Hi, I've been talking to an integrator who fits out gait-training rooms for rehab clinics, one site at a time. They want a powered walking exoskeleton. It's strapped on over clothes and shoes and walks people whose legs are paralysed or very weak, while they balance on forearm crutches with a therapist close by. We'd build about 60 a year. Each one stays at its clinic and serves several patients a day, so a therapist must be able to refit it without tools. Patients weigh up to 100 kg. Hips are 340 to 400 mm broad, hip to knee is 380 to 480 mm, and knee to the underside of the shoe is 420 to 560 mm. Some legs slope in or out a little.

It has to hold a limp, straight leg 25° forward and bend a knee 60° within a second. For sitting, hips go from 15° back to 95° forward and knees from straight to 100°. Patients can use their arms to get up. Toes mustn't drag. Arms and crutches swing past, so nothing should stand more than 125 mm out from the side of the hips. It carries its own weight, 25 kg at most without crutches. If power fails or someone hits stop, the legs mustn't fold, but the therapist must be able to free a joint by hand. Two therapists may hold it up with 613 N each, and one alone must be able to catch patient and machine. It runs 90 minutes on the integrator's stock battery: 25.55 V, 5.7 Ah, 30 A, 70 x 40 x 133 mm.

They'll pay about 45,000 dollars, so parts and labour should stay under 20,000. We're a small machine shop: there's no money for moulds, and our tumbler takes nothing longer than 300 mm.

# The design

## What the legs ask of the joints

Body-segment tables put a 100 kg patient's leg at 16.1 kg, centred 0.42 m below the hip on the longest leg. That is 6.8 kg·m. I estimate 4.0 kg·m for the machine's own leg.

| Joint | Case | Needed | Given |
|---|---|---|---|
| Hip | straight leg held at 25° | 10.8 x 9.81 x sin 25° = 45 N m | 54 rated |
| Knee | shank held out level | 2.8 kg·m x 9.81 = 27 N m | 54 rated |
| Knee | 60° in 1 s, smooth start and stop | 60 x π/2 = 94°/s | 128°/s |
| Ankle | toes held up | 2.9 kg x 9.81 x 0.07 m = 2 N m | about 6 |

Rising from a chair is harder. About 111 kg sits above the knees, perhaps 0.25 m behind them: 272 N m for both. Two knees peak at 190 N m, so the arms must supply the rest, which the brief allows.

## Where to put motors, and where not

| Question | Options | Choice |
|---|---|---|
| Which joints have motors? | hip and knee; or the ankle too | Hip and knee. Gearbox, motor and brake alone weigh 0.7 kg per ankle, and would make six drives of four. |
| How does the motor lie? | across the joint; or along the thigh | Along the thigh. Across, 96 mm of gearbox, motor, brake and encoder stands beside at least 30 mm of bearings and fork cheeks: 126 mm before any cover, over the 125 allowed. |
| Which gear? | flat strain-wave gear; or planetary with a bevel pair | Planetary and bevel. A strain-wave gear would be short enough across the joint, but four of them work against the cost aim. |
| How is it sized? | exchangeable thighs and shanks; or clamped slides | Slides. In 20 mm steps, the thigh alone would need six pairs in the clinic's cupboard. |

## One drive, used four times

The motor gives 0.5 N m rated at 3,200 rpm and 0.88 peak. A bought 50:1 planetary gearbox and a 14/42 bevel pair make 150:1. At 72% efficiency that gives 54 N m rated, 95 peak and 128°/s. The gearbox sees 95/3 = 32 N m before bevel losses, against its peak of 36.

At peak the bevel teeth carry 95 N m / 35.4 mm = 2.7 kN. Two taper roller bearings take this on the pinion, whose hexagonal tail passes only torque to the gearbox. Laminated shims set the mesh.

The output shaft carries a fork cheek at each end. Three coiled pins at 8 mm radius join each: 47.5 N m / (3 x 8 mm) = 2 kN a pin, against 10 kN in shear. The cheek's disc covers the stop pin, to keep fingers out.

A spring-applied brake holds 0.6 N m on the rotor, or 90 N m at the joint. Its lever sits in a finger well and frees the joint only while held.

The housing is 63 mm wide. It splits square to the shaft, 5 mm off the middle, so the gear chamber is milled from the open side, and a spigot lines up the two bearing seats. The knee uses the same drive turned over.

## Lengths that clamp by hand

Two drives, each 180 mm from axis to end plate, face each other in the thigh. At 370 mm their end plates are 10 mm apart, which sets the shortest thigh. Two 3.42 mm rails, 70 mm deep, join them.

I rate a leg at 500 N lengthwise: 29 kg on one foot is 285 N, with room for a step's impact. One M8 cam presses 8 kN on a friction lining: 8 x 0.4 = 3.2 kN of hold. The shank's bar slides in its strut under two M6 cams.

At the pelvis, arms slide in a channelled beam. A crank and M10 screw move each one, and cams lock it. The beam is open in section and the hips' torque twists it, so its lips thicken from 5.9 to 14.9 mm toward the spine. Hips tilt 3° out to 4° in; ankles tilt up to 5°.

## Toes up without a motor

A spring of 26 N/mm, squeezed 10 mm with the foot at neutral, pushes 24 mm behind the ankle pin: about 6 N m, three times what the toes need. A rod in front limits upward bend. A key adjusts both.

## Catching a fall on one handle

Patient and machine weigh 129 x 9.81 = 1,265 N. The grip lies 120 mm outboard of the weld's end and 74 mm behind it. That gives 152 N m of bending and 94 N m of twist in a 28.6 x 4.6 mm tube (Z = 1,806 mm³), or 96 MPa combined. As welded, 6061 yields at about 105 MPa beside the bead, which leaves almost nothing. Tube and bar are therefore solution-treated and aged together after welding, for 240 MPa and a factor of 2.5. The quench moves the metal, so holes and threads follow it.

## Current, stop and cables

Four drives at 7.5 A draw 30 A before any controls, so one pack is not enough. Two in parallel hold 2 x 25.55 x 5.7 = 291 Wh.

The stop button, on the right handle, cuts the supply of the leg relays, the brakes and the drivers' gates without software, and the brakes' springs then close them. One cable per leg carries power, CAN and the stop circuit, and a clip leads it round the hip's outer side. From hip to knee drive, a cord makes one turn between the rails, where the gap changes from 10 to 130 mm. Nothing is wired below the knee.

## Materials and processes at 60 a year

| Pieces | Material | Process |
|---|---|---|
| Drive frames, fork cheeks, shank struts and bars, ankle housings, pelvic beam and arms, spine | 7075-T6 | milled, anodised |
| Motor housings, end bells, gearbox flanges | 6061-T6 | milled |
| Rotor and output shafts | 42CrMo4 | turned, milled |
| Ankle plungers, stop rods | 42CrMo4 | turned, hardened |
| Thigh rails, sole plates | 7075-T6 | laser-cut |
| Cuff shells | 7075-T6 | laser-cut, rolled |
| Foot brackets | 42CrMo4 | laser-cut, bent, hardened |
| Rear covers, lid, ankle hoods | PA12 | printed |
| Joint covers | polycarbonate | cut, rolled |
| Handles | 6061 | bent, welded, aged to T6 |
| Straps, pads | webbing, foam | cut, sewn |

Printing replaces moulds. Rails (325 mm), beam (310), back plate (316), tray (320) and spine (434) are too long for the tumbler, so the mill breaks their edges. Gearboxes, motors, brakes, bearings, cams, buckles and crutches are bought.

## Building and servicing

The motor unit and output shaft are laid into the deep frame half, and the shallow half closes it. At each fork, the block is laid against the outer cheek and the inner cheek goes on last, so nothing is forced into a gap. Rear covers follow once the thigh cord is tied. Later, once the plug or cap is off, four screws and the socket's nut free a cover and expose the driver board. Cuff liners peel off.

## Check against the brief

| Target | Verdict |
|---|---|
| Hips 340–400 mm | Met: the setting runs from 320 to 460, with the joints' middles 66 further apart; about 430 clear between the seat anchors' screws at the widest |
| Hip to knee 380–480 mm | Met: 370–490 |
| Knee to shoe 420–560 mm | Met: 405–575 |
| Refit without tools | Met for hip width, leg lengths, cuffs, back height and the shoulder straps' second height. Socket screws would need a key there, so each strap has two knurled ones; they leave their nuts only after about seven turns, and the therapist tries them at each fitting. Missed for the ankle adjusters, which need a key and must get hand screws instead, within reach past the hood and with a lock that outlasts daily turning |
| Legs that slope in or out | Partly met: hips tilt 3° out to 4° in and ankles up to 5°, but not in every combination of settings (see below). The ankles' tilt suits only legs that slope in: one set 3° out stands on its sole's inner edge, so the ankle's slot must run 3° the other way too |
| Leg held at 25° | Met by calculation: 45 of 54 N m |
| Knee 60° in 1 s | Met: 128°/s available |
| Hip −15 to 95°, knee 0 to 100° | Met: −21 to 108°, −2 to 112° |
| Toes clear | To be tested |
| 125 mm beside the hips | Met with upright legs: 112 mm, from the seat anchor's screw head to the thigh's cam lever. Met by calculation with the longest thigh tilted 3° out: an arm that lets the shin cuff 30 mm inward would reach about 137, so it ends 13.5 mm shorter, at 137 - 13.5 = 123.5, and gives 22 mm. The cam lever beside it would come to just over 125 on a 12 mm slide, and comes to about 124 on this one of 11. That leaves only 1 mm to spare, so their reach has to be measured |
| Carries its own weight | Met by calculation: 285 N on one foot, against 500 N rated |
| 25 kg | Missed: estimated 28.9 kg, before stronger brakes and gearboxes add to it. Question to the integrator: may it stay heavier, if two therapists then hold over 1,265 / 2 = 633 N each? |
| Legs don't fold | Met standing straight, where the weight passes close to the knees. No margin in mid-step: the brake's 90 N m hold 111 kg up to 90 / (111 x 9.81) = 0.083 m behind one knee, and the model's steps put the hip 0.48 x sin 10° = 0.083 m behind it, so the stronger brake must be worked out for that too. Missed halfway into a chair, where a knee can see 136 N m against the brake's 90, so the patient sinks unless the arms help. The brake must hold over 136 / 150 = 0.91 N m and the gearbox bear 136 / 3 = 45 N m, which adds weight; a thigh's two drives may grow by only 10 mm together, or it no longer shortens to 380. The 0.25 m behind the 136 is a guess and must be measured first, and gears, bearings and fork, rated for 95 N m, checked at the result |
| Joint freed by hand | Met for the brake: a lever at each drive. How hard a freed joint turns against the 150:1 gears isn't shown, and has to be measured on the first drive |
| Handles, 613 N each and one-handed catch | To be tested: the tube has a factor of 2.5 in the one-handed catch, but the weld beads' ends need a pull test on the first article |
| 90 minutes | To be tested: two packs allow 194 W on average. The brief names one, so the integrator must agree to the second |
| Under 20,000 dollars | Not costed: parts and labour must be added up before release; served by four equal drives, planetary gearboxes, sprung ankles and no moulds |

Trade-offs:
- Peak torque is available only up to about 50°/s, because of the current limit.
- Both legs tilted 4° in bring the feet together at any hip setting under about 450 mm, with the legs as drawn: each foot moves 1,010 x sin 4° = 70 mm inward. Even upright legs leave only about 11 mm between the feet at the least hip width, and about 1 with the shanks drawn out 70 mm further, to their longest, because they lean 4° in (2 x 70 x sin 4° = 10). So the tilt needs a stop that follows the hip width and holds the narrowest-set legs a little outward; its angles have to be worked out for the longest legs.
- With 5° of ankle tilt on a shank set under about 490 mm from knee to shoe, the ankle hood meets the shin cuff unless the cuff is moved inward, by up to 20 of its 22 mm. With the knob in the middle of its slide, so short an arm would give only 17, so the knob sits 5 mm further inward.
- The fold behind the knee is open and closes to a few millimetres at full bend, so fingers must stay out. An elastic gaiter must cover it; whether it fits at full bend has to be tested.

## Knees that can still sink or pinch

The model below doesn't have the stronger brake and gearbox, the tilt stop, the ankles' tilt for legs set outward, the gaiter or the ankles' hand screws yet. They hold up its release, and so do the costing and the integrator's answers on the weight and the second pack.

design.py (build123d, millimetres) builds the pieces and their assembly, and ends with product, the parts list, where each made piece names the folder of its shop programs. Its other words: bodies: what moves as one, the first standing still; joins: how the copies of a body hold; joints: a tree, each at 0 in the pose drawn; stops: copies that meet at the end of a range; couples: gears, screws, belts and cables; followers: pushed along until they touch; springs: their two ends; order: each copy with the way it comes from, and how far; show: about six seconds of the product at work; beside: lies by the product; slings: cloth or cord fast to two bodies; carries: the load of its use; yearly: how many are made in a year; spec: the ratings, loads, sizes and flows of such a product; drives: what moves each axis; balances: it walks, flies, swims or balances; harnesses: wires and cables with their ends, holds and runs, cut to length. Part 1 of 5:

FILE: design.py
"""Gait-training exoskeleton: four equal drives at hips and knees, sprung ankles, and clamped settings for the wearer's size."""
from collections import defaultdict, namedtuple
from contextlib import contextmanager
from math import acos, asin, atan2, copysign, cos, degrees, hypot, pi, radians, sin, sqrt, tan

from build123d import *


# ---------------------------------------------------------------- settings and pose
LEFT, RIGHT = 1, -1  # the wearer's sides; the wearer faces -y
SIDES = {LEFT: "left", RIGHT: "right"}
HIP_WIDTH, HIP_WIDTHS = 390, (320, 460)
THIGH, THIGHS = 460, (370, 490)
SHANK, SHANKS = 520, (420, 590)  # knee to sole
HIP_RANGE, KNEE_RANGE, ANKLE_RANGE = (-21, 108), (-2, 112), (-15, 25)  # flexion and plantar flexion are positive
TILT_RANGE, EVERSION_RANGE = (-3, 4), (0, 5)  # adduction is positive
BACK_TRAVEL, CUFF_TRAVEL, SHIN_REARWARD, SHIN_INWARD = (-60, 30), (-25, 25), (-15, 25), (0, 22)
WIDTH_TRAVEL = tuple((w - HIP_WIDTH) / 2 for w in HIP_WIDTHS)
THIGH_TRAVEL = tuple(t - THIGH for t in THIGHS)
SHANK_TRAVEL = tuple(s - SHANK for s in SHANKS)
HIP_FLEXION = {LEFT: 12, RIGHT: -9}
KNEE_FLEXION = {LEFT: 7, RIGHT: 1}
HIP_X, HIP_Z = HIP_WIDTH / 2 + 33, 967.5

X, Y, Z = Vector(1, 0, 0), Vector(0, 1, 0), Vector(0, 0, 1)
BOTH = (-1, 1)
PITCH = {2: 0.4, 2.5: 0.45, 3: 0.5, 4: 0.7, 5: 0.8, 6: 1, 8: 1.25, 10: 1.5}
PLAY = 0.2  # of clamped slides, and of studs in their slots
LEAD_IN = 0.4
LINING_T = 0.8  # friction lining in the clamps of hip tilt, thigh length and eversion
# Rated loads: 95 N m at a drive, 60 N m across a hip, 500 N along a leg, 330 N at a cuff, 530 N at the back, 613 N at a handle,
# 85 N m on the ankle's stop and 32 N m across it. A cam clamps with 4 kN (M6) or 8 kN (M8). All screws in metal get medium thread locker,
# except those that are turned in use, and those of the joint covers: it would crack the covers' polycarbonate, so these have a nylon patch.

# ---------------------------------------------------------------- drive: x along its output axis, its body toward -z
DRIVE_LENGTH, HEAD_R, HEAD_X, BODY_X = 184, 46, 22.5, 31.5
CHANNEL_X, WEB_X, SPLIT_X = 29.5, 27.3, 5  # floor of the rail's channel, inside of the side wall, parting face
REAR_Y, NECK_Z, END_PLATE_T = 29, -44, 7
END_Z = 4 - DRIVE_LENGTH  # the end lies back behind the front cover, which leaves 10 mm for the cord's coil at the shortest thigh
CORD_TIE, CORD_HEADING, CORD_D = (7, 34), -30, 5  # where the cord is tied to each end plate
COVER_Y, COVER_R, COVER_WALL = 56, 24, 2
FRONT_COVER_TOP, THIN_SHEET = -12, 1.52
JOINT_COVER_W, JOINT_COVER_T = 41, 1.5
CHAMBER_D, CHAMBER_X, SPIGOT_L, RIM_BORE = 86.4, 20.2, 2.5, 72  # bevel chamber in the deep half, and the shallow half's rim that enters it
BEARING_X, BEARING_W, BEARING_BOSS_D, SHIM_T = 11.5, 9, 48, 0.5  # inner face of each 6905, and the shim behind it as peeled
MODULE, PINION_TEETH, CROWN_TEETH, TOOTH_WIDTH, PROFILE_SHIFT, GEARBOX_RATIO = 2, 14, 42, 14, 0.35, 50
FLANGE_X, FLANGE_Y, TAPER_W, REAR_TAPER_Z, PINION_NUT_H = 24.5, 26, 11.75, -58.5, 5
TAB_WASHER_T, TAB_W, TAB_R = 1, 4, 6  # DIN 5406 MB2
GEARBOX_Z, MOTOR_Z, WALL_Z, STACK_Z, BELL_Z, BRAKE_Z, ENCODER_Z = -77, -118, -124.5, -129.5, -149, -153, -167
STATOR_D, STACK, BELL_BEARING_Z, ROTOR_FLOAT = 50, 14, -151, 0.5
OUTPUT_SEAT, PINION_SEAT, ROTOR_SEAT, STATOR_SEAT = 42.01, 35.01, 16.01, STATOR_D + 0.04  # every outer ring slides into its seat
RELEASE_X, RELEASE_Y, RELEASE_Z, RELEASE_T, RELEASE_ANGLE = 8.5, 26, -160, 3, 15  # pivot of the brake's hand release
STUD_Y, STUD_Z = -34.5, -138  # the cam's stud passes through the drive here
RAIL_KEY_Z, RAIL_KEY_DEPTH, LINING_Y, LINING_Z = -166, 4, (-44.2, -4), (-155, -110)  # in the rail's channel
BOARD_T, DRIVER_X, DRIVER_Z, LAMP_X, LAMP_Z, PORT_X, HEAD_LEAD_X = 1.6, 22, (-146, -52), 2, -60.5, 15, 8.5
SOCKET_X, SOCKET_Z, SOCKET_WALL, PLUG_RISE, PLUG_ARM = 11, -77, (-6, -3), 20, 30  # the wall and the rise are from the cover's face
CHEEK_X, CHEEK_T, CHEEK_R, CHEEK_LENGTH, HUB_R = 23, 6, 22, 87, 8
GUARD_X, RELIEF_X, GUARD_RIM_GAP = 27.8, 27.3, 0.8  # inside of each cheek's guard disc, and the side wall under it
HUB_PIN_D, HUB_PIN_L, HUB_PIN_HOLE = 5, 14, 5.02  # ISO 8748 takes holes of 5 to 5.12
HIP_FORK, KNEE_FORK = 135, 180  # from the drive's body round its back to the fork, with the leg straight
STOP_R, STOP_PIN_D, STOP_PIN_L, STOP_SEAT_D, STOP_SEAT_DEPTH = 41, 6, 18, 6.5, 1
STOP_PIN_X, STOP_ASIDE = RELIEF_X - STOP_PIN_L, CHEEK_R - STOP_SEAT_DEPTH + STOP_PIN_D / 2
STOP_LEAD = degrees(asin(STOP_ASIDE / STOP_R)) + 1  # from the fork's middle to a stop pin that meets it 1 degree past the range
HIP_STOP, KNEE_STOP = HIP_FORK + HIP_RANGE[0] - STOP_LEAD, KNEE_FORK - KNEE_RANGE[0] + STOP_LEAD

# ---------------------------------------------------------------- thigh: from the knee axis, x outward
RAIL_T, RAIL_Y, RAIL_HALF, RAIL_Z = 3.42, -9, 35, (60, 385)
RAIL_X = CHANNEL_X + RAIL_T
CUFF_Z, CUFF_ARM_T, THIGH_CUFF_R, THIGH_CUFF_H, THIGH_STRAPS = -STUD_Z, 10, 78, 172, (-45, 13)  # the strap nearer the knee comes first
CUFF_FLAT, CLOTH, LINER, STRAP_W, COVER_START = 22, 2, 8, 38, 30  # a cover begins so many degrees in front of the leg's inner side
SHELL_T, SHELL_WRAP, SHELL_EAR = 3.42, 115, 41
THIGH_ROOT, SHIN_ROOT, SHELL_TIP = (-35, 25), (-54, 22), (5, 31)  # a shell's edges, from the far strap and away from the knee
LADDER_W, LADDER_T, LADDER_PITCH, LADDER_LIFT = 20, 2.5, 3, SHELL_T - CLOTH  # a ladder runs at that height over its buckle's seat
THIGH_CLICKS, SHIN_CLICKS = (1, 9), (3, 0)  # teeth by which each buckle stands inward of the front
LADDER_SPARE = 27  # teeth of tail: a cuff lets out to a girth of 540 at the thigh and 435 at the calf
BAR_D, BAR_SPAN, BUCKLE_T, LAP_RISE = 4, 29, 8, CLOTH + 0.2  # the two bars of a side-release buckle, and a strap's end where it lies back on the strap
SCALE_STEP, TICK_W, TICK_DEPTH = 5, 1.6, 0.3

# ---------------------------------------------------------------- shank: from the knee axis, leaning inward
LEAN, STRUT_X, STRUT_Y, STRUT_END, BLOCK_END, BOSS_X = 4, 10.5, 22, -305, -88, 21
BAR_X, BAR_Y, BAR_TOP, SHANK_STUDS = 4.5, 14, -190, (-269, -287)
SHEATH_Y, SHEATH_TOP = 18, -145  # the strut below its boss
PIVOT_X, PIVOT_Z, EVERSION_ARM, ANKLE_Z = -4, -447, 32, -415
EVERSION_X, EAR_OUTSIDE = -1.6, 25  # the stud, and the two ears that it draws onto the bar
SHIN_SLIDE_Z, SHIN_SLIDE_T, SHIN_GUIDE_Y, SHIN_ARM_Y, SHIN_ARM_Z = -115, 11, 11, 52, -140
SHIN_ARM_T, SHIN_ARM_H, SHIN_SOCKET_X, SHIN_GROOVE, KNOB_STUD = 8, 20, 20, 1.5, 15
SHIN_KNOB_X = 5  # the knob sits so far inward of the slide's middle, which keeps the arm short
SHIN_CUFF_X, SHIN_CUFF_Z, SHIN_CUFF_R, SHIN_CUFF_H, SHIN_STRAPS = -40, -128, 61, 172, (16, -46)

# ---------------------------------------------------------------- ankle and foot: from the ankle axis on the strut's middle line
ANKLE_X, ANKLE_Y, ANKLE_TOP, HOOD_TOP = (-30, -12), 36, 140, 204
TONGUE_X, TONGUE_T, TONGUE_TOP, TONGUE_FLAT, TONGUE_R, TONGUE_ROOM = -23, 4.76, 13, 22, 20, 14  # its top is flat, and then falls away in an arc
LEVER, GUIDE, GUIDE_X = 24, 15.6, -22.2  # spring behind the pin and stop rod in front of it
JOURNAL_D, JOURNAL_END, ANKLE_PIN_D, COLLAR_PILOT, COLLAR_RECESS = 19.05, 9, 12, 2, 2.4  # the pin's two journals, and its neck in the tongue
PLUNGER_R, PLUNGER_L, PLUNGER_PILOT, PLUNGER_CROWN, STOP_ROD_L = 7.6, 26, 5, 25, 102
SPRING_TOP, SPRING_FREE, SEAT_T, ADJUSTER_L = 121.3, 92.5, 3, 16  # both ankles are set alike
FLOOR_Z, TREAD_T, SOLE_T, SOLE_X, TOE_Y, HEEL_Y = -(SHANK + ANKLE_Z), 6, 7.94, -86, -212, 76
SOLE_Z = FLOOR_Z + TREAD_T + SOLE_T
BRACKET_Y, STIRRUP_T, STIRRUP_SCREW_X, RIVET_Y, RIVET_Z, STRAP_LEAN = 32, 2.28, 33, 5, 20, 25
ARCH_R, ARCH_SLOPE = 80, 20  # of a foot strap's top
INSTEP, TOE = (-50, 55, 82), (-125, 67.5, 48)  # each foot strap: y of its stirrup, half width, rise over its rivets

# ---------------------------------------------------------------- pelvis and back: from the middle between the hips
BEAM_Z, BEAM_X, BEAM_H, BEAM_Y = 65, 155, 34, (131.5, 151)
BEAM_ROOT_H, BEAM_TAPER_X = 43, (30, 100)  # its lips thicken toward the spine, where they take the hips' torque
ARM_Y, ARM_H, ARM_LENGTH, PADDLE_H, TILT_STUD = (132, 144), 28, 172, 47, 36
WIDTH_STUD_X, WIDTH_STUD_Z, SCREW_Y, NUT_X, LUG_X, CRANK_R = 132, 17, 160, (142.5, 154.5), (HIP_X + 6, HIP_X + 18), 32
BRACKET_FLANGE, BRACKET_TOP, TILT_HANDLE_Y = 14, 87, 96
HIP_CABLE_D, CLIP_X, CLIP_Y, CLIP_TURN, CLIP_REACH, CLIP_WALL = 8.5, 4, 70, -73, 11, 1.5
SPINE_X, SPINE_Y, SPINE_Z, BACK_STUD_Z = 20, 175, (31, 465), 420
SPINE_NECK_Y, SPINE_TICK_X = 161, 11
BACK_SLIDE_Y, BACK_X, BACK_Z, BACK_T = 139, 158, (270, 530), 4.76
TRAY_T, BOX_X, BOX_Z, BOX_R, LID_Y, LID_WALL = 2.66, 115, (25, 345), 16, 244, 2
TRAY_Y = SPINE_Y + TRAY_T
BATTERY, BATTERY_X, BATTERY_Z, CLAMP_X = (70, 40, 133), 73, 172, 88
SPACER_H, POWER_BOARD, CONTROL_BOARD, COMPUTER = 10, (0, 178, 66, 140), (-55, 310, 80, 48), (60, 310, 70, 48)  # x, z, width, height
LEG_SOCKET_X, LEG_SOCKET_Z, SWITCH_Z, JACK_Z = 92, 270, 322, 292
HANDLE_X, HANDLE_Z, HANDLE_START, HANDLE_BEND, HANDLE_RISE, HANDLE_LEAN = 232, 60, 45, 60, 170, 40
HANDLE_D, HANDLE_WALL, HANDLE_BAR_T, GRIP_L = 28.575, 4.6, 15.88, 110  # 1 1/8 inch tube for standard grips
BUTTON_D, BUTTON_PITCH, BUTTON_THREAD = 22, 1, 14  # M22 x 1 in the tube's end, for a standard panel button
BUTTON_BORE, BUTTON_BORE_L = BUTTON_D - BUTTON_PITCH, 80  # the tap drill runs on under the grip, past the button's body and leads
TORSO_X, BELLY_Y, CORSET_Z, CORSET_H, LUMBAR_T = 162, -135, 100, 190, 1.9
BELLY_Z, BELLY_W, BELLY_H, BELTS_Z, BELT_W, LOOP_X = 93, 280, 206, (42, 142), 38, 61
SHOULDER_X, SHOULDER_Z, SHOULDER_LEAN, SHOULDER_T, CHEST = 110, 583, 14, 3, (-125, -185)

# ---------------------------------------------------------------- electrics: the nets of each plug, from pin 1
VOLTS = 25.55
BUS = ("+24V", "CANH", "GND", "+RUN", "CANL")  # M12 L-coding: supply on 1, return on 3, switched supply on 4, and none on the leading fifth contact
LEG_LINK, THIGH_LINK = ("CANH", "+24V", "+RUN", "CANL", "GND"), ("+24V_LINK", "GND", "+RUN", "CANH", "CANL")
BRAKE_LINK = ("+RUN", "BRAKE", "WINDING", "GND")
CONTROL_LINK = ("+5V", "GND", "CANH", "CANL", "ARM", "STEP", "STOP", "VOLTS", "LEG_R", "LEG_L", "PRECHARGE")
COMPUTER_LINK = ("+5V", "GND", "TX", "RX")


def encoder_nets(which):
    return "+3V3", "GND", "SCK", "MISO", "MOSI", f"CS_{which}"


# ================================================================ features
def polar(radius, angle):
    return radius * cos(radians(angle)), radius * sin(radians(angle))


def outline(*corners):
    """Sketch of a polygon; a corner's third number is its radius."""
    with BuildSketch(mode=Mode.PRIVATE) as sketch:
        Polygon(*[corner[:2] for corner in corners], align=None)
        for u, v, radius in (corner for corner in corners if len(corner) == 3):
            fillet(sketch.vertices().sort_by_distance((u, v))[0], radius)
    return sketch.sketch


def oblong(u0, u1, v0, v1, radius=0):
    with BuildSketch(mode=Mode.PRIVATE) as sketch:
        with Locations(((u0 + u1) / 2, (v0 + v1) / 2)):
            Rectangle(abs(u1 - u0), abs(v1 - v0))
        if radius:
            fillet(sketch.vertices(), radius)
    return sketch.sketch


def disc(d, u=0, v=0, flat=None):
    """Sketch of a circle, with a flat at that distance from its centre."""
    with BuildSketch(mode=Mode.PRIVATE) as sketch:
        with Locations((u, v)):
            Circle(d / 2)
        if flat:
            with Locations((u + flat + d / 2, v)):
                Rectangle(d, d, mode=Mode.SUBTRACT)
    return sketch.sketch


def hexagon(across_flats):
    return outline(*[polar(across_flats / 2 / cos(pi / 6), 60 * k) for k in range(6)])


def slot(a, b, width):
    with BuildSketch(mode=Mode.PRIVATE) as sketch:
        SlotCenterPoint(((a[0] + b[0]) / 2, (a[1] + b[1]) / 2), b, width)
    return sketch.sketch


def curved_slot(radius, start, sweep_angle, width):
    with BuildSketch(mode=Mode.PRIVATE) as sketch:
        with BuildLine(mode=Mode.PRIVATE) as path:
            CenterArc((0, 0), radius, start, sweep_angle)
        SlotArc(path.edge(), width)
    return sketch.sketch


def pad(axis, start, end, *sketches, mode=Mode.ADD):
    """Extrudes sketches along X, Y or Z. They are drawn in (y, z), (x, z) or (x, y)."""
    plane = Plane.YZ if axis == X else Plane.XZ if axis == Y else Plane.XY
    faces = [face for sketch in sketches for face in (Pos(axis * start) * (plane * sketch)).faces()]
    for face in faces:
        extrude(face, abs(end - start), dir=axis if end > start else -axis, mode=mode)


def pocket(axis, start, end, *sketches):
    pad(axis, start, end, *sketches, mode=Mode.SUBTRACT)


def turn(*corners, mode=Mode.ADD):
    """Revolves a half section (r, z) about Z."""
    revolve((Plane.XZ * outline(*corners)).faces(), Axis.Z, mode=mode)


# A hole starts at a point of a face and runs its way into the piece. head: "sunk", "lead-in", or the depth of a counterbore.
Bore = namedtuple("Bore", "kind at way d depth through head")
CLEARANCE = {2: 2.4, 2.5: 2.9, 3: 3.4, 4: 4.5, 5: 5.5, 6: 6.6, 8: 8.5}
COUNTERBORE = {2.4: 4.4, 2.9: 5, 3.4: 6, 4.5: 8, 5.5: 10, 6.6: 11}
COUNTERSINK = {3.4: 6.72, 4.5: 8.96, 5.5: 11.2, 6.6: 13.44}  # ISO 10642


def drilled(d, points, way, depth, head=None):
    return [Bore("drill", Vector(p), way, d, depth, True, head) for p in points]


def cleared(size, points, way, depth, head=None):
    return drilled(CLEARANCE[size], points, way, depth, head)


def tapped(size, points, way, depth, through=False):
    return [Bore("tap", Vector(p), way, size, depth, through, None) for p in points]


def reamed(d, points, way, depth, through=True, head=None):
    return [Bore("ream", Vector(p), way, d, depth, through, head) for p in points]


def mouth_size(hole):
    if hole.head == "lead-in":
        return hole.d + 2 * LEAD_IN
    return COUNTERSINK[hole.d] if hole.head == "sunk" else COUNTERBORE[hole.d] if hole.head else hole.d


def drill(holes):
    """Cuts the holes. Below a blind thread or reamed seat lie the end of the drilled hole and the drill's point."""
    cutters = []
    for hole in holes:
        r, depth = hole.d / 2, hole.depth
        if hole.head in ("sunk", "lead-in"):
            mouth = [(mouth_size(hole) / 2, 0), (r, mouth_size(hole) / 2 - r)]
        elif hole.head:
            mouth = [(COUNTERBORE[hole.d] / 2, 0), (COUNTERBORE[hole.d] / 2, hole.head), (r, hole.head)]
        else:
            mouth = [(r, 0)]
        floor = [(r, depth), (0, depth)]
        if not hole.through:
            core, deeper = (r - PITCH[hole.d] / 2, depth + 2 * PITCH[hole.d]) if hole.kind == "tap" else (round(hole.d - 0.2, 1) / 2, depth + 1.6)
            floor = [(r, depth), (core, depth), (core, deeper), (0, deeper + core * tan(radians(20)))]
        with BuildPart(mode=Mode.PRIVATE) as cutter:
            turn((0, 0), *mouth, *floor)
        cutters.append(Plane(hole.at, z_dir=hole.way) * cutter.part)
    add(cutters, mode=Mode.SUBTRACT)


def seat(at, way, d, depth):
    """A flat-bottomed bore with a lead-in chamfer."""
    with BuildPart(mode=Mode.PRIVATE) as cutter:
        turn((0, 0), (d / 2 + LEAD_IN, 0), (d / 2, LEAD_IN), (d / 2, depth), (0, depth))
    add(Plane(at, z_dir=way) * cutter.part, mode=Mode.SUBTRACT)


class Course(namedtuple("Course", "start heading moves")):
    """The middle line of a bent strip, in XY: moves are (length, degrees turned to the left on the way)."""

    @classmethod
    def through(cls, *corners):
        legs = [Vector(b[:2]) - Vector(a[:2]) for a, b in zip(corners, corners[1:])]
        headings = [degrees(atan2(leg.Y, leg.X)) for leg in legs]
        moves, used = [], 0
        for leg, corner, before, after in zip(legs, corners[1:], headings, headings[1:]):
            angle = (after - before + 180) % 360 - 180
            setback = corner[2] * tan(radians(abs(angle) / 2))
            moves += [(leg.length - used - setback, 0), (corner[2] * radians(abs(angle)), angle)]
            used = setback
        return cls(Vector(corners[0]), headings[0], moves + [(legs[-1].length - used, 0)])

    @property
    def length(self):
        return sum(length for length, _ in self.moves)

    def at(self, distance, aside=0):
        """Point and heading at that distance along it, and that far to its left."""
        point, heading = Vector(self.start), self.heading
        for length, angle in self.moves:
            run = min(length, distance)
            turned = angle * run / length
            chord = 2 * length / radians(angle) * sin(radians(turned / 2)) if angle else run
            point, heading, distance = point + Vector(polar(chord, heading + turned / 2)), heading + turned, distance - run
        return point + Vector(polar(aside, heading + 90)), heading

    def beside(self, aside):
        return Course(*self.at(0, aside), [(length - aside * radians(angle), angle) for length, angle in self.moves])

    def between(self, start, end):
        moves, done = [], 0
        for length, angle in self.moves:
            run = min(end, done + length) - max(start, done)
            if run > 0.001:
                moves.append((run, angle * run / length))
            done += length
        return Course(*self.at(start), moves)

    def middle(self, length):
        return self.between((self.length - length) / 2, (self.length + length) / 2)

    def backward(self):
        end, heading = self.at(self.length)
        return Course(end, heading + 180, [(length, -angle) for length, angle in self.moves[::-1]])

    def looped(self, side, lap, land=2, bar=BAR_D):
        """Its end goes round a bar on that side (+1: left), runs back over the land, and lies on the strap for the lap."""
        r, slope = (bar + CLOTH) / 2, radians(25)
        fall = (2 * r * cos(slope) - LAP_RISE) / sin(slope)
        neck = land + 2 * r * sin(slope) + fall * cos(slope)
        eye = [(pi * r, side * 180), (land, 0), (r * slope, side * degrees(slope)), (fall, 0), (r * slope, -side * degrees(slope))]
        return Course(self.start, self.heading, self.moves + eye + self.beside(side * LAP_RISE).backward().between(neck, neck + lap).moves)

    def across(self, distance, aside=0, z=0):
        """A point beside it, and the way to its left there."""
        point, heading = self.at(distance, aside)
        return point + Z * z, Vector(polar(1, heading + 90))


Strip = namedtuple("Strip", "course thickness width corner", defaults=[0])


def bend(strip):
    """A strip of even thickness along its course, its width along Z, its four corners rounded."""
    course, half = strip.course, strip.thickness / 2
    with BuildPart(mode=Mode.PRIVATE) as bent:
        with BuildSketch():
            with BuildLine():
                done = 0
                for length, angle in course.moves:
                    for aside in (-half, half):
                        a, middle, b = (course.at(done + length * share, aside)[0] for share in (0, 0.5, 1))
                        ThreePointArc(a, middle, b) if angle else Line(a, b)
                    done += length
                for end in (0, done):
                    Line(course.at(end, -half)[0], course.at(end, half)[0])
            make_face()
        extrude(amount=strip.width / 2, both=True)
        if strip.corner:
            corners = [course.at(end)[0] + Z * s * strip.width / 2 for end in (0, done) for s in BOTH]
            fillet([edge for edge in bent.edges() if any((edge.center() - c).length < 0.01 for c in corners)], strip.corner)
    add(bent.part)


def bevel_teeth(teeth, mate, shift, phase):
    """Straight bevel teeth of 20 degrees about Z, below their cone's apex at the origin, shifted by so many modules."""
    cone, reach = atan2(teeth, mate), MODULE * hypot(teeth, mate) / 2
    back = reach * tan(cone)  # pitch radius on the back cone
    base = back * cos(radians(20))

    def involute(radius):
        angle = acos(min(base / radius, 1))
        return tan(angle) - angle

    flank = []
    for height in (-1.3, -0.5, 0, 0.5, 1):
        radius = back + (height + shift) * MODULE
        angle = ((pi / 4 + shift * tan(radians(20))) * MODULE - 0.04) / back + involute(back) - involute(radius)
        flank.append((radius * sin(angle), radius * cos(angle) - back))
    heel = [Vector(reach * sin(cone) + h * cos(cone), w, h * sin(cone) - reach * cos(cone)) for w, h in flank + [(-w, h) for w, h in flank[::-1]]]
    tooth = Solid.make_loft([Wire.make_polygon([p * share for p in heel]) for share in (1, 1 - TOOTH_WIDTH / reach)], ruled=True)
    with PolarLocations(0, teeth, phase * 360 / teeth):
        add(tooth)


PIECES, MAKERS = {}, {}
AL7075, AL6061, AL5052 = "aluminium 7075-T6", "aluminium 6061-T6", "aluminium 5052-H32"
ALLOY_STEEL, STAINLESS, FREE_STAINLESS, BRONZE = "alloy steel 42CrMo4", "stainless steel 304", "stainless steel 303", "phosphor bronze"
BEARING_STEEL, SHAFT_STEEL = "bearing steel 100Cr6", "hardened shaft steel"
LINING = "phenolic laminate"  # woven, resin-bonded brake lining with a friction of 0.4
ANODISED, BLACK_PLASTIC, WEBBING, PADDING = "#1d1d20 anodised aluminium", "#19191b plastic", "#111113 fabric", "#232326 fabric"


def made(name, material, finish, **more):
    """Enters the piece that the function below builds in the list of made pieces."""

    def enter(function):
        PIECES[name] = dict(folder=function.__name__.removeprefix("make_"), material=material, finish=finish, **more)
        MAKERS[name] = function
        return function

    return enter


def bought(name, order, **more):
    """Enters the piece that the function below builds in the list of bought pieces."""

    def enter(function):
        PIECES[name], MAKERS[name] = dict(bought=order, **more), function
        return function

    return enter


def thread(d, start, end, male=False, pitch=None):
    return {"male": male, "d": d, "pitch": pitch or PITCH[d], "from": tuple(start), "to": tuple(end)}


def threads(holes):
    return [thread(hole.d, hole.at, hole.at + hole.way * hole.depth) for hole in holes if hole.kind == "tap"]


# ================================================================ drive
def rim(angle, radius=STOP_R):
    """(y, z) at an angle from the drive's body round its back."""
    return polar(radius, angle - 90)


FRAME_SCREWS, FRAME_DOWEL = [(40.5, -27), (-33, -38)], (-41, -26)
RAIL_SCREWS = [(-37, -73), (19, -83), (-21, RAIL_KEY_Z), (19, RAIL_KEY_Z)]
FLANGE_SCREWS = [(s * 21.3, -54.5) for s in BOTH]
END_SCREWS = [(y, END_Z + 4) for y in (-24, 20.5)]
READ_HEAD_SCREWS = [(27, s * 5.5) for s in BOTH]
JOINT_COVER_FRONT = [(x, -7) for x in (-16, 0, 16)]
JOINT_COVER_REAR = [(s * 16, -36) for s in BOTH]
FRONT_COVER_UPPER, FRONT_COVER_LOWER = ([(s * 13, z) for s in BOTH] for z in (-35, END_Z + END_PLATE_T / 2))
REAR_COVER_SCREWS = [(s * 27, z) for s in BOTH for z in (-96, -155)]
DRIVER_SCREWS = [(s * 19, z) for s in BOTH for z in (-90, -113)]
GEARBOX_SCREWS = [polar(22.5, 45 + 90 * k) for k in range(4)]
MOTOR_SCREWS = [polar(16, 30 + 120 * k) for k in range(3)]
BELL_SCREWS = [(s * 18, t * 22.5) for s in BOTH for t in BOTH]
BRAKE_SCREWS = [polar(20.5, 90 + 120 * k) for k in range(3)]
ENCODER_SCREWS = [(s * 8.5, 0) for s in BOTH]
CHEEK_SCREWS = [(0, -65), (-13, -77), (13, -77)]
HUB_PINS, HUB_SCREWS = ([polar(HUB_R, first + 120 * k) for k in range(3)] for first in (-90, 90))


def at_x(x, points):
    return [(x, y, z) for y, z in points]


def at_y(y, points):
    return [(x, y, z) for x, z in points]


def at_z(z, points):
    return [(x, y, z) for x, y in points]


def frame_holes(side):
    def own(points):
        return [(x, z) for x, z in points if (x - SPLIT_X) * side > 0]

    return [
        *tapped(5, at_x(side * CHANNEL_X, RAIL_SCREWS), X * -side, CHANNEL_X - HEAD_X, through=True),
        *cleared(4, at_x(side * CHANNEL_X, FLANGE_SCREWS), X * -side, CHANNEL_X - FLANGE_X, "sunk"),
        *cleared(3, at_x(side * CHANNEL_X, END_SCREWS), X * -side, CHANNEL_X - HEAD_X, "sunk"),
        *cleared(8, [(SPLIT_X, STUD_Y, STUD_Z)], X * side, CHANNEL_X - LINING_T - side * SPLIT_X),
        *reamed(4 + side * 0.02, at_x(SPLIT_X, [FRAME_DOWEL]), X * side, 8.5 + side * 0.5, through=False),
        *tapped(3, at_y(-HEAD_R, own(JOINT_COVER_FRONT)), Y, 4.5, through=side < 0),  # the screws end within the bevel chamber's wall
        *tapped(3, at_y(-HEAD_R, own(FRONT_COVER_UPPER)), Y, 5.5),
        *tapped(3, at_y(HEAD_R, own(JOINT_COVER_REAR)), -Y, 5.5),
        *tapped(3, at_y(REAR_Y, own(REAR_COVER_SCREWS)), -Y, 7),
        *tapped(2.5, at_y(REAR_Y, own(DRIVER_SCREWS)), -Y, 7.5, through=True),
    ]


FRAME_SEAT_X = 17
DEEP_FRAME_HOLES = frame_holes(-1) + tapped(4, at_x(SPLIT_X, FRAME_SCREWS), -X, 9.5)
SHALLOW_FRAME_HOLES = [
    *frame_holes(1),
    *reamed(STOP_PIN_D - 0.02, at_x(HEAD_X, [rim(HIP_STOP), rim(KNEE_STOP)]), -X, HEAD_X - STOP_PIN_X, through=False),
    *cleared(4, at_x(HEAD_X, FRAME_SCREWS[:1]), -X, HEAD_X - SPLIT_X, HEAD_X - FRAME_SEAT_X),
    *cleared(4, at_x(RELIEF_X, FRAME_SCREWS[1:]), -X, RELIEF_X - SPLIT_X, RELIEF_X - FRAME_SEAT_X),
    *cleared(2.5, at_x(HEAD_X, READ_HEAD_SCREWS), -X, HEAD_X - BEARING_X - 1, HEAD_X - FRAME_SEAT_X),
]


KEY_W, KEY_L = 8, 18  # DIN 6885 A, 8 x 7


def keyway(u, v, width=KEY_W - 0.02):
    return slot(*[(u, v + s * (KEY_L - KEY_W) / 2) for s in BOTH], width)


def frame_half(side):
    """What both halves of the drive's frame have. The side wall's upper corners stop the fork past full flexion."""
    pad(X, SPLIT_X, side * HEAD_X, disc(2 * HEAD_R), oblong(-HEAD_R, HEAD_R, NECK_Z, 0))
    pocket(X, SPLIT_X, side * HEAD_X, oblong(-HEAD_R, HEAD_R, -DRIVE_LENGTH, NECK_Z))
    pad(X, side * HEAD_X, side * BODY_X, outline((-HEAD_R, END_Z), (REAR_Y, END_Z), (REAR_Y, -36.3), (-10, -22, 10), (-HEAD_R, -2.1)))
    pocket(X, side * RELIEF_X, side * BODY_X, disc(2 * (HEAD_R + GUARD_RIM_GAP)), oblong(-HEAD_R, 0, -20, 0))  # for the cheek's guard disc
    pocket(X, side * CHANNEL_X, side * BODY_X, oblong(RAIL_Y - RAIL_HALF - PLAY, RAIL_Y + RAIL_HALF + PLAY, -DRIVE_LENGTH, 0), oblong(0, REAR_Y, -63, 0))
    pocket(X, side * (CHANNEL_X - LINING_T), side * CHANNEL_X, oblong(*LINING_Y, *LINING_Z, 8.5))
    pocket(X, side * (CHANNEL_X - RAIL_KEY_DEPTH), side * CHANNEL_X, keyway(STUD_Y, RAIL_KEY_Z))
    pocket(X, side * HEAD_X, side * WEB_X, oblong(-24, 15.5, -157, GEARBOX_Z - 3, 5), oblong(-13, 13, -174, GEARBOX_Z + 5, 5), oblong(-42, -10, -124, -82, 5))  # room for gearbox and motor
    pocket(X, side * HEAD_X, side * FLANGE_X, oblong(-FLANGE_Y - 0.03, FLANGE_Y + 0.03, GEARBOX_Z - 0.05, NECK_Z, 5))
    pad(X, SPLIT_X, side * HEAD_X, oblong(-HEAD_R, STUD_Y + 7, STUD_Z - 7, STUD_Z + 7, 2))  # takes the cam's squeeze
    pad(X, side * 16.5, side * HEAD_X, *[oblong(REAR_Y - 7.5, REAR_Y, z - 4, z + 4) for x, z in DRIVER_SCREWS if x > 0])
    pocket(X, SPLIT_X, HEAD_LEAD_X + side * 11, oblong(23, COVER_Y, NECK_Z - 10, NECK_Z + 3.5, 5))  # room for a finger at the read head's plug
    seat((side * (BEARING_X + 1), 0, 0), X * side, OUTPUT_SEAT, BEARING_W - 1 + SHIM_T)  # 42 H7 for a 6905
    pocket(X, 0, side * HEAD_X, disc(37))


PINION_ROOM = 17.5


@made("Deep frame", AL7075, ANODISED)
def make_deep_frame():
    with BuildPart() as frame:
        frame_half(-1)
        seat((SPLIT_X, 0, 0), -X, CHAMBER_D, SPLIT_X + BEARING_X + 1)
        pocket(X, SPLIT_X, -CHAMBER_X, disc(CHAMBER_D - 0.4) - disc(BEARING_BOSS_D), oblong(-PINION_ROOM, PINION_ROOM, NECK_Z, -30))  # crown gear and pinion
        drill(DEEP_FRAME_HOLES)
    return frame.part


@made("Shallow frame", AL7075, ANODISED)
def make_shallow_frame():
    with BuildPart() as frame:
        frame_half(1)
        pad(X, SPLIT_X - SPIGOT_L, SPLIT_X, disc(CHAMBER_D - 0.04))  # brings the two bearing seats into line
        pocket(X, 0, BEARING_X + 1, disc(RIM_BORE))
        pocket(X, 0, 19.5, curved_slot((RIM_BORE + BEARING_BOSS_D) / 4, 45, 270, 11.5), oblong(-PINION_ROOM, PINION_ROOM, NECK_Z - 10, -26, 5))
        pocket(X, 0, BEARING_X + 1, slot(rim(38, 30), rim(38, 62), 11))  # way for the read head's lead
        pocket(X, RELIEF_X, BODY_X, disc(11, *FRAME_SCREWS[1]))
        drill(SHALLOW_FRAME_HOLES)
    return frame.part


GEARBOX_SCREW_Z = NECK_Z - 5
GEARBOX_FLANGE_HOLES = [
    *cleared(4, at_z(NECK_Z, GEARBOX_SCREWS), -Z, NECK_Z - GEARBOX_Z, NECK_Z - GEARBOX_SCREW_Z),
    *(hole for s in BOTH for hole in tapped(4, at_x(s * FLANGE_X, FLANGE_SCREWS), X * -s, 8.5)),
]


@made("Gearbox flange", AL6061, "aluminium")
def make_gearbox_flange():  # carries the pinion in two taper roller bearings, back to back, so that the gearbox gets only torque
    with BuildPart() as flange:
        pad(X, -FLANGE_X, FLANGE_X, oblong(-FLANGE_Y, FLANGE_Y, GEARBOX_Z, NECK_Z, 5.5))
        seat((0, 0, NECK_Z), -Z, PINION_SEAT, TAPER_W + SHIM_T)  # 35 H7 for a 30202 and its shim
        seat((0, 0, GEARBOX_Z), Z, PINION_SEAT, REAR_TAPER_Z - GEARBOX_Z)  # 35 H7 for a 30202 and the gearbox's pilot
        pocket(Z, GEARBOX_Z, NECK_Z, disc(30), *[oblong(-12, 12, s * 20, s * 40, 8.5) for s in BOTH])
        for s in BOTH:
            pocket(X, s * 20, s * FLANGE_X, oblong(-12, 12, GEARBOX_Z - 10, NECK_Z - 3, 8.5))
        drill(GEARBOX_FLANGE_HOLES)
    return flange.part


def motor_outline():
    quarter = [(26.6, 8, 8), (22, 15, 7), (22, 26.5, 4)]
    half = [(x, -y, r) for x, y, r in quarter[::-1]] + quarter
    return outline(*half, *[(-x, -y, r) for x, y, r in half])


MOTOR_HOUSING_HOLES = tapped(3, at_z(BELL_Z, BELL_SCREWS), Z, 7) + cleared(3, at_z(WALL_Z, MOTOR_SCREWS), Z, MOTOR_Z - WALL_Z, 3.5)


@made("Motor housing", AL6061, "aluminium")
def make_motor_housing():
    with BuildPart() as housing:
        pad(Z, BELL_Z, MOTOR_Z, motor_outline())
        seat((0, 0, BELL_Z), Z, STATOR_SEAT, STACK_Z - BELL_Z)
        pocket(Z, STACK_Z, WALL_Z, disc(STATOR_D - 2))
        seat((0, 0, WALL_Z), Z, ROTOR_SEAT, MOTOR_Z - WALL_Z)  # 16 H7 for a 688 and the gearbox's spigot
        drill(MOTOR_HOUSING_HOLES)
    return housing.part


END_BELL_HOLES = cleared(3, at_z(BELL_Z, BELL_SCREWS), -Z, BELL_Z - BRAKE_Z) + tapped(2.5, at_z(BELL_Z + 1.5, BRAKE_SCREWS), -Z, 5.5, through=True)


@made("End bell", AL6061, "aluminium")
def make_end_bell():
    with BuildPart() as bell:
        pad(Z, BRAKE_Z, BELL_Z, motor_outline())
        pad(Z, BELL_Z, BELL_Z + 1.5, disc(STATOR_D - 0.02))
        pad(Z, BELL_Z, BELL_BEARING_Z + 5, disc(22))
        seat((0, 0, BELL_BEARING_Z + 5), -Z, ROTOR_SEAT, 5 + ROTOR_FLOAT)  # 16 H7 for a 688 and its wave washer
        pocket(Z, BRAKE_Z, BELL_Z + 1.5, disc(13), oblong(-7, 7, -35, -17, 3.5))  # shaft, and the stator's leads
        drill(END_BELL_HOLES)
    return bell.part


ROTOR_ENDS = (MOTOR_Z + 12, ENCODER_Z + 2)
ROTOR_FLATS = [(2.5, ROTOR_ENDS[0], MOTOR_Z + 2), (3.5, BRAKE_Z + 0.5, BRAKE_Z - 5)]  # for the sun gear and the brake's hub


@made("Rotor shaft", ALLOY_STEEL, "steel")
def make_rotor_shaft():
    top, bottom = ROTOR_ENDS
    with BuildPart() as shaft:
        turn((0, top), (2.6, top), (2.99, top - LEAD_IN), (2.99, MOTOR_Z + 1), (3.6, MOTOR_Z + 1), (4.003, MOTOR_Z + 1 - LEAD_IN), (4.003, WALL_Z),
             (5, WALL_Z), (5, STACK_Z + 2), (9, STACK_Z + 2), (9, STACK_Z), (7.98, STACK_Z), (7.98, STACK_Z - STACK + LEAD_IN), (7.6, STACK_Z - STACK),
             (5, STACK_Z - STACK), (5, BELL_BEARING_Z + 5), (4.003, BELL_BEARING_Z + 5), (4.003, BRAKE_Z - 5 + LEAD_IN), (3.6, BRAKE_Z - 5),
             (2.98, BRAKE_Z - 5), (2.98, bottom + LEAD_IN), (2.6, bottom), (0, bottom))
        for flat, z0, z1 in ROTOR_FLATS:
            pocket(X, flat, 5, oblong(-5, 5, z0, z1))
    return shaft.part


COLLAR_Z, KEY_Z, KEY_FLOOR, SHAFT_BORE = KEY_L - BEARING_X, KEY_L / 2 - BEARING_X, 8.5, 7
OUTPUT_SHAFT_HOLES = [
    *(hole for s in BOTH for hole in reamed(HUB_PIN_HOLE, at_z(s * CHEEK_X, HUB_PINS), Z * -s, HUB_PIN_L - CHEEK_T + 0.5, through=False, head="lead-in")),
    *(hole for s in BOTH for hole in tapped(4, at_z(s * CHEEK_X, HUB_SCREWS), Z * -s, 7.5)),
]


@made("Output shaft", ALLOY_STEEL, "zinc steel")
def make_output_shaft():
    with BuildPart() as shaft:
        turn((SHAFT_BORE / 2, -CHEEK_X), (12.2, -CHEEK_X), (12.505, 0.5 - CHEEK_X), (12.505, COLLAR_Z), (14, COLLAR_Z), (14, BEARING_X),
             (12.505, BEARING_X), (12.505, CHEEK_X - 0.5), (12.2, CHEEK_X), (SHAFT_BORE / 2, CHEEK_X))  # 25 k5 for two 6905
        pocket(Y, KEY_FLOOR, 15, keyway(0, KEY_Z))
        drill(OUTPUT_SHAFT_HOLES)
    return shaft.part


FORK_CHEEK_HOLES = [
    *cleared(6, at_x(CHEEK_X + CHEEK_T, CHEEK_SCREWS), -X, CHEEK_T, "sunk"),
    *cleared(4, at_x(CHEEK_X + CHEEK_T, HUB_SCREWS), -X, CHEEK_T, "sunk"),
    *reamed(HUB_PIN_HOLE, at_x(CHEEK_X + CHEEK_T, HUB_PINS), -X, CHEEK_T, head="lead-in"),
]


@made("Fork cheek", AL7075, ANODISED)
def make_fork_cheek():  # screwed onto the shaft's end; without that friction its three pins bear with 72 MPa at peak torque
    with BuildPart() as cheek:
        pad(X, CHEEK_X, CHEEK_X + CHEEK_T, disc(2 * CHEEK_R), outline((-CHEEK_R, 0), (-CHEEK_R, -CHEEK_LENGTH, 4), (CHEEK_R, -CHEEK_LENGTH, 4), (CHEEK_R, 0)))
        pad(X, GUARD_X, CHEEK_X + CHEEK_T, disc(2 * HEAD_R))  # keeps fingers from the stop pin and the side wall's edge at every angle
        pocket(X, CHEEK_X, CHEEK_X + 3.5, oblong(-15, 15, -54, -18, 7))
        pocket(X, CHEEK_X, GUARD_X, *[disc(STOP_SEAT_D, s * (STOP_ASIDE + (STOP_SEAT_D - STOP_PIN_D) / 2), -sqrt(STOP_R ** 2 - STOP_ASIDE ** 2)) for s in BOTH])  # beds the stop pin
        drill(FORK_CHEEK_HOLES)
    return cheek.part


def cover_section(inset=0):
    x, y, r = BODY_X - inset, COVER_Y - inset, COVER_R - inset
    return outline((x, REAR_Y), (x, y, r), (-x, y, r), (-x, REAR_Y))


END_LIP_T = 3
END_PLATE_HOLES = [
    *(hole for s in BOTH for hole in tapped(3, at_x(s * HEAD_X, END_SCREWS), X * -s, 6)),
    *tapped(3, at_y(-HEAD_R, FRONT_COVER_LOWER), Y, 5.5),
    *drilled(3.4, [Vector(*CORD_TIE, END_Z) + Vector(polar(s * 4, CORD_HEADING + 90)) for s in BOTH], Z, END_LIP_T),  # for the cord's tie
]


@made("End plate", AL6061, "#c9bfa0 anodised aluminium")
def make_end_plate():
    inset = COVER_WALL + 0.3
    half = [(HEAD_X, -HEAD_R), (HEAD_X, REAR_Y + 2, 5), (BODY_X - inset, REAR_Y + 5), (BODY_X - inset - 2, COVER_Y - inset, COVER_R - 3)]
    with BuildPart() as plate:
        pad(Z, END_Z, END_Z + END_PLATE_T, outline(*half, *[(-x, *rest) for x, *rest in half[::-1]]))
        pocket(Z, END_Z + 1.5, END_Z + END_PLATE_T, oblong(-13, 13, -36, 26, 6), oblong(-20.5, 20.5, -19.5, 18.5, 6))  # room for the encoder and the leads
        pocket(Z, END_Z + END_LIP_T, END_Z + END_PLATE_T, oblong(-BODY_X, BODY_X, REAR_Y - 1.5, COVER_Y), oblong(-13, 13, 0, REAR_Y))
        pocket(Z, END_Z, END_Z + END_PLATE_T, outline((-16, COVER_Y), (-16, 41, 5), (-4, 33, 3.5), (2, 41, 5), (2, COVER_Y)))  # the cord is laid in from behind
        drill(END_PLATE_HOLES)
    return plate.part


@made("Front cover", AL5052, ANODISED)
def make_front_cover():
    with BuildPart() as cover:
        pad(Y, -HEAD_R - THIN_SHEET, -HEAD_R, oblong(-BODY_X, BODY_X, -DRIVE_LENGTH, FRONT_COVER_TOP, 1))
        drill(cleared(3, at_y(-HEAD_R, FRONT_COVER_UPPER + FRONT_COVER_LOWER), -Y, THIN_SHEET))
    return cover.part


JOINT_COVER_R = HEAD_R + JOINT_COVER_T / 2
JOINT_COVER = Strip(Course((-JOINT_COVER_R, FRONT_COVER_TOP + 0.5), 90, [(-FRONT_COVER_TOP - 0.5, 0), (pi * JOINT_COVER_R, -180), (-NECK_Z, 0)]), JOINT_COVER_T, JOINT_COVER_W, 2)


@made("Joint cover", "PC", "#5f8fb0 plastic")
def make_joint_cover():
    with BuildPart() as cover:
        bend(JOINT_COVER)
        for s, screws in ((-1, JOINT_COVER_FRONT), (1, JOINT_COVER_REAR)):
            drill(cleared(3, [(s * HEAD_R, z, x) for x, z in screws], X * s, JOINT_COVER_T))
    return cover.part


COVER_SEAT_Y, WELL_Y, WELL_Z, SOCKET_HEXAGON = REAR_Y + 4, COVER_Y - 12, (RELEASE_Z - 14.5, RELEASE_Z + 26), 16

@made("Rear cover", "PA12", BLACK_PLASTIC)
def make_rear_cover():
    socket = (SOCKET_X, SOCKET_Z)
    with BuildPart() as cover:
        pad(Z, END_Z, NECK_Z - 0.3, cover_section())
        pocket(Z, END_Z, NECK_Z - 0.3 - COVER_WALL, cover_section(COVER_WALL))
        pad(Y, REAR_Y, COVER_Y, *[oblong(x * 0.83, x * 1.2, z - 5, z + 5) for x, z in REAR_COVER_SCREWS])
        pad(X, -BODY_X, BODY_X, outline((HEAD_R - 10, NECK_Z - 1), (COVER_Y + 1, NECK_Z - 1), (COVER_Y + 1, NECK_Z - 14)))
        pad(Z, END_Z, NECK_Z, cover_section(), mode=Mode.INTERSECT)
        pocket(X, -BODY_X, BODY_X, outline((HEAD_R + 2, NECK_Z), (COVER_Y + 1, NECK_Z), (COVER_Y + 1, NECK_Z - 9)))
        for s in BOTH:  # clears the shank and its cheeks at full flexion
            pocket(X, s * HEAD_X, s * BODY_X, outline((HEAD_R - 6, NECK_Z), (COVER_Y + 1, NECK_Z), (COVER_Y + 1, NECK_Z - 9)))
        inside, outside = (COVER_Y + y for y in SOCKET_WALL)  # the socket's nut clamps this wall, and a hexagon keeps the socket from turning
        pad(Y, inside - 2, outside, disc(27, *socket))
        pocket(Y, outside, COVER_Y, disc(23, *socket))
        pocket(Y, inside - 5, inside, Pos(*socket) * hexagon(SOCKET_HEXAGON + 0.5))
        pad(Y, WELL_Y - COVER_WALL, COVER_Y, oblong(RELEASE_X - 12, RELEASE_X + 12, WELL_Z[0] - COVER_WALL, WELL_Z[1] + COVER_WALL, 7))  # a finger well guards the brake's lever
        pocket(Z, WELL_Z[0] - 3, WELL_Z[1] + 3, oblong(-BODY_X, BODY_X, REAR_Y, COVER_Y) - cover_section())
        pocket(Y, WELL_Y, COVER_Y, oblong(RELEASE_X - 10, RELEASE_X + 10, *WELL_Z, 5))
        pocket(Y, REAR_Y, WELL_Y, oblong(RELEASE_X - 2, RELEASE_X + 2, RELEASE_Z - 8.5, RELEASE_Z + 3.5))
        pocket(Z, NECK_Z - 7, NECK_Z, oblong(-19, 19, REAR_Y, HEAD_R - 2))
        pocket(Y, COVER_SEAT_Y, COVER_Y, *[slot((x, z), (x * 1.5, z), 6.4) for x, z in REAR_COVER_SCREWS])
        drill(cleared(3, at_y(REAR_Y, REAR_COVER_SCREWS), Y, 4))
        drill(drilled(12.6, at_y(COVER_Y, [socket]), -Y, 6) + drilled(3, [(LAMP_X, COVER_Y, LAMP_Z)], -Y, 3))  # socket, status lamp
    return cover.part


SOCKET_LEADS, SOCKET_LEAD_HOLE = [polar(4.2, 90 + 72 * k) for k in range(5)], 2.3


@made("Driver board", "FR4", "green")
def make_driver_board():  # its y runs away from the joint
    with BuildPart() as board:
        pad(Z, 0, BOARD_T, oblong(-DRIVER_X, DRIVER_X, -DRIVER_Z[1], -DRIVER_Z[0]))
        drill(drilled(2.7, [(x, -z, 0) for x, z in DRIVER_SCREWS], Z, BOARD_T))
        drill(drilled(SOCKET_LEAD_HOLE, [(SOCKET_X + x, y - SOCKET_Z, 0) for x, y in SOCKET_LEADS], Z, BOARD_T))
    return board.part


GEARBOX = "planetary gearbox 52 mm, 50:1, 20 N m rated, 36 N m peak, built-in form with floating carrier"
GEARBOX_HOLES = tapped(4, at_z(GEARBOX_Z, GEARBOX_SCREWS), -Z, 9) + tapped(3, at_z(MOTOR_Z, MOTOR_SCREWS), Z, 7)
GEARBOX_MIDDLE, PINION_TAIL, PINION_HEXAGON = (GEARBOX_Z + MOTOR_Z) / 2, GEARBOX_Z - 13, 11


@bought("Gearbox case", GEARBOX, material="steel", finish="steel", grams=392, threads=threads(GEARBOX_HOLES))
def make_gearbox_case():  # it has no output bearings or shaft of its own
    with BuildPart() as case:
        turn((13.5, GEARBOX_Z + 2.5), (17.48 - LEAD_IN, GEARBOX_Z + 2.5), (17.48, GEARBOX_Z + 2), (17.48, GEARBOX_Z), (26, GEARBOX_Z), (26, MOTOR_Z), (7.98, MOTOR_Z), (7.98, WALL_Z + 5),
             (6.05, WALL_Z + 5), (6.05, GEARBOX_MIDDLE), (9.05, GEARBOX_MIDDLE), (9.05, GEARBOX_Z - 1), (13.5, GEARBOX_Z - 1))
        drill(GEARBOX_HOLES)
    return case.part


@bought("Gearbox output", GEARBOX, material="steel", finish="steel", grams=35)
def make_gearbox_output():  # the pinion's tail slides into it
    with BuildPart() as carrier:
        turn((0, GEARBOX_MIDDLE + 0.05), (9, GEARBOX_MIDDLE + 0.05), (9, GEARBOX_Z - 1), (6.8, GEARBOX_Z - 1), (5, GEARBOX_Z - 2.8), (0, GEARBOX_Z - 2.8))
        pocket(Z, PINION_TAIL - 1, GEARBOX_Z, hexagon(PINION_HEXAGON))
    return carrier.part


@bought("Gearbox sun", GEARBOX, material="steel", finish="steel", grams=13)
def make_gearbox_sun():
    with BuildPart() as sun:
        pad(Z, MOTOR_Z + 3, GEARBOX_MIDDLE - 0.05, disc(12))
        pocket(Z, MOTOR_Z + 3, ROTOR_ENDS[0] + 0.1, disc(6, flat=2.52))
    return sun.part


# At 54 and 95 N m the teeth bear 1.5 and 2.7 kN: 1050 and 1390 MPa on the flanks, 180 and 320 MPa at the roots
BEVELS = f"bevel gear pair, module {MODULE}, {PINION_TEETH} and {CROWN_TEETH} teeth, profile shift {PROFILE_SHIFT}, case-hardened and lapped: "
PINION_NUT_Z = REAR_TAPER_Z - TAPER_W - TAB_WASHER_T


@bought("Bevel pinion", BEVELS + "pinion shaft", material="case-hardening steel 16MnCr5", finish="steel", threads=[thread(15, (0, 0, PINION_NUT_Z + 2), (0, 0, GEARBOX_Z), True, 1)])
def make_bevel_pinion():
    with BuildPart() as pinion:
        turn((0, -29.1), (8.5, -29.1), (12.4, -42.5), (12, NECK_Z), (7.504, NECK_Z), (7.504, NECK_Z - TAPER_W), (7.2, NECK_Z - TAPER_W - 1), (7.2, REAR_TAPER_Z + 1),
             (7.5, REAR_TAPER_Z), (7.5, GEARBOX_Z), (7, GEARBOX_Z - 0.5), (0, GEARBOX_Z - 0.5))
        pocket(Z, GEARBOX_Z - 0.5, PINION_NUT_Z + 2.5, oblong(-TAB_W / 2, TAB_W / 2, TAB_R - PLAY, 8))  # for the washer's tab
        pad(Z, PINION_TAIL, GEARBOX_Z, hexagon(PINION_HEXAGON - 0.04))
        bevel_teeth(PINION_TEETH, CROWN_TEETH, PROFILE_SHIFT, 0)
    return pinion.part


@bought("Pinion nut", "shaft nut KM2, DIN 981, M15 x 1, 25 x 5", material="steel", finish="steel", threads=[thread(15, (0, 0, PINION_NUT_Z), (0, 0, PINION_NUT_Z - PINION_NUT_H), pitch=1)])
def make_pinion_nut():  # sets the taper bearings' preload
    with BuildPart() as nut:
        pad(Z, PINION_NUT_Z - PINION_NUT_H, PINION_NUT_Z, disc(25) - disc(15))
        pocket(Z, PINION_NUT_Z - PINION_NUT_H, PINION_NUT_Z, *[Rot(0, 0, 90 * k) * oblong(10.5, 13, -TAB_W / 2, TAB_W / 2) for k in range(4)])
    return nut.part


@bought("Pinion tab washer", "tab washer MB2, DIN 5406, 15 x 28 x 1", material="steel", finish="steel")
def make_pinion_tab_washer():  # keyed to the pinion; once the preload is set, one of its tabs is bent into a slot of the nut
    with BuildPart() as washer:
        tabs = [Rot(0, 0, 360 / 13 * k) * oblong(10, 14, -1.9, 1.9) for k in range(13)]
        pad(Z, PINION_NUT_Z, PINION_NUT_Z + TAB_WASHER_T, disc(21) - disc(15.1), oblong(-1.9, 1.9, TAB_R, 8), *tabs)
    return washer.part


@bought("Crown gear", BEVELS + "wheel", material="case-hardening steel 16MnCr5", finish="steel")
def make_crown_gear():
    back = 0.5 - CHAMBER_X
    with BuildPart() as gear:
        turn((12.52, -BEARING_X), (14.5, -BEARING_X), (14.5, 0.5 - BEARING_X), (24.4, 0.5 - BEARING_X), (26.5, -16.5), (32, back), (40, back), (41, -16.9), (28.05, -11.6), (26.5, -5.5),
             (18.5, -5.5), (18.5, COLLAR_Z), (12.9, COLLAR_Z), (12.52, COLLAR_Z - LEAD_IN))
        bevel_teeth(CROWN_TEETH, PINION_TEETH, -PROFILE_SHIFT, 0)
        pocket(Z, -BEARING_X, COLLAR_Z, oblong(-4.01, 4.01, 0, 15.8))  # DIN 6885, 8 x 7
    return gear.part


@bought("Key", "parallel key DIN 6885 A 8x7x18", material="steel C45", finish="steel")
def make_key():
    with BuildPart() as key:
        pad(Y, KEY_FLOOR, KEY_FLOOR + 7, keyway(0, KEY_Z, KEY_W))
    return key.part


MOTOR = "frameless brushless motor 50 x 14, 24 V, 170 W, 0.5 N m at 8 A, 3200 rpm, with winding thermistor and leads"
STATOR_LEADS = (0, -30, BRAKE_Z + 0.5)


@bought("Stator", MOTOR, material="copper", finish="copper", grams=110)
def make_stator():
    end = STACK_Z - STACK
    with BuildPart() as stator:
        turn((15.4, STACK_Z), (16.5, STACK_Z), (16.5, STACK_Z + 4, 2), (23.5, STACK_Z + 4, 2), (23.5, STACK_Z), (STATOR_D / 2, STACK_Z),
             (STATOR_D / 2, end), (23.5, end), (23.5, end - 3.5, 2), (16.5, end - 3.5, 2), (16.5, end), (15.4, end))
        pad(X, -4.5, 4.5, outline((-18.5, end - 2), (-22, end - 2), (-22, BELL_Z - 0.3), (-32, BELL_Z - 0.3), (-32, STATOR_LEADS[2]), (-18.5, STATOR_LEADS[2])))
    return stator.part


@bought("Rotor", MOTOR, material="steel", finish="blackened steel", grams=45)
def make_rotor():
    with BuildPart() as rotor:
        pad(Z, STACK_Z - STACK, STACK_Z, disc(30) - disc(16))
    return rotor.part


BRAKE = "spring-applied brake 48 x 14, 24 V 7 W, 0.6 N m, with spring-return hand release"
BRAKE_HOLES = tapped(2, at_z(ENCODER_Z, ENCODER_SCREWS), Z, 5) + cleared(2.5, at_z(ENCODER_Z, BRAKE_SCREWS), Z, BRAKE_Z - ENCODER_Z, 7)


@bought("Brake", BRAKE, material="steel", finish="zinc steel", grams=105, threads=threads(BRAKE_HOLES))
def make_brake():
    with BuildPart() as brake:
        turn((5, ENCODER_Z), (24, ENCODER_Z), (24, BRAKE_Z), (15, BRAKE_Z), (15, BRAKE_Z - 3.6), (5, BRAKE_Z - 3.6))
        pad(X, RELEASE_X - 3.5, RELEASE_X + 3.5, oblong(20, RELEASE_Y + 2.5, RELEASE_Z - 4, RELEASE_Z + 4, 1))
        pocket(X, RELEASE_X - RELEASE_T / 2 - 0.05, RELEASE_X + RELEASE_T / 2 + 0.05, oblong(RELEASE_Y - 3, COVER_Y, ENCODER_Z, BRAKE_Z) - disc(2.45, RELEASE_Y, RELEASE_Z))
        drill(BRAKE_HOLES)
    return brake.part


@bought("Brake lever", BRAKE, material="steel", finish="red paint", grams=4)
def make_brake_lever():  # frees the joint without power only while a finger holds it; the brake's springs throw it back
    with BuildPart() as lever:
        pad(X, RELEASE_X - RELEASE_T / 2, RELEASE_X + RELEASE_T / 2, slot((RELEASE_Y, RELEASE_Z), (COVER_Y - 3.5, RELEASE_Z), 5) - disc(2.5, RELEASE_Y, RELEASE_Z))
    return lever.part


@bought("Brake disc", BRAKE, material="steel", finish="blackened steel", grams=12)
def make_brake_disc():
    with BuildPart() as lining:
        pad(Z, BRAKE_Z - 3.5, BRAKE_Z - 0.5, disc(29) - disc(8.05, flat=3.52))
    return lining.part
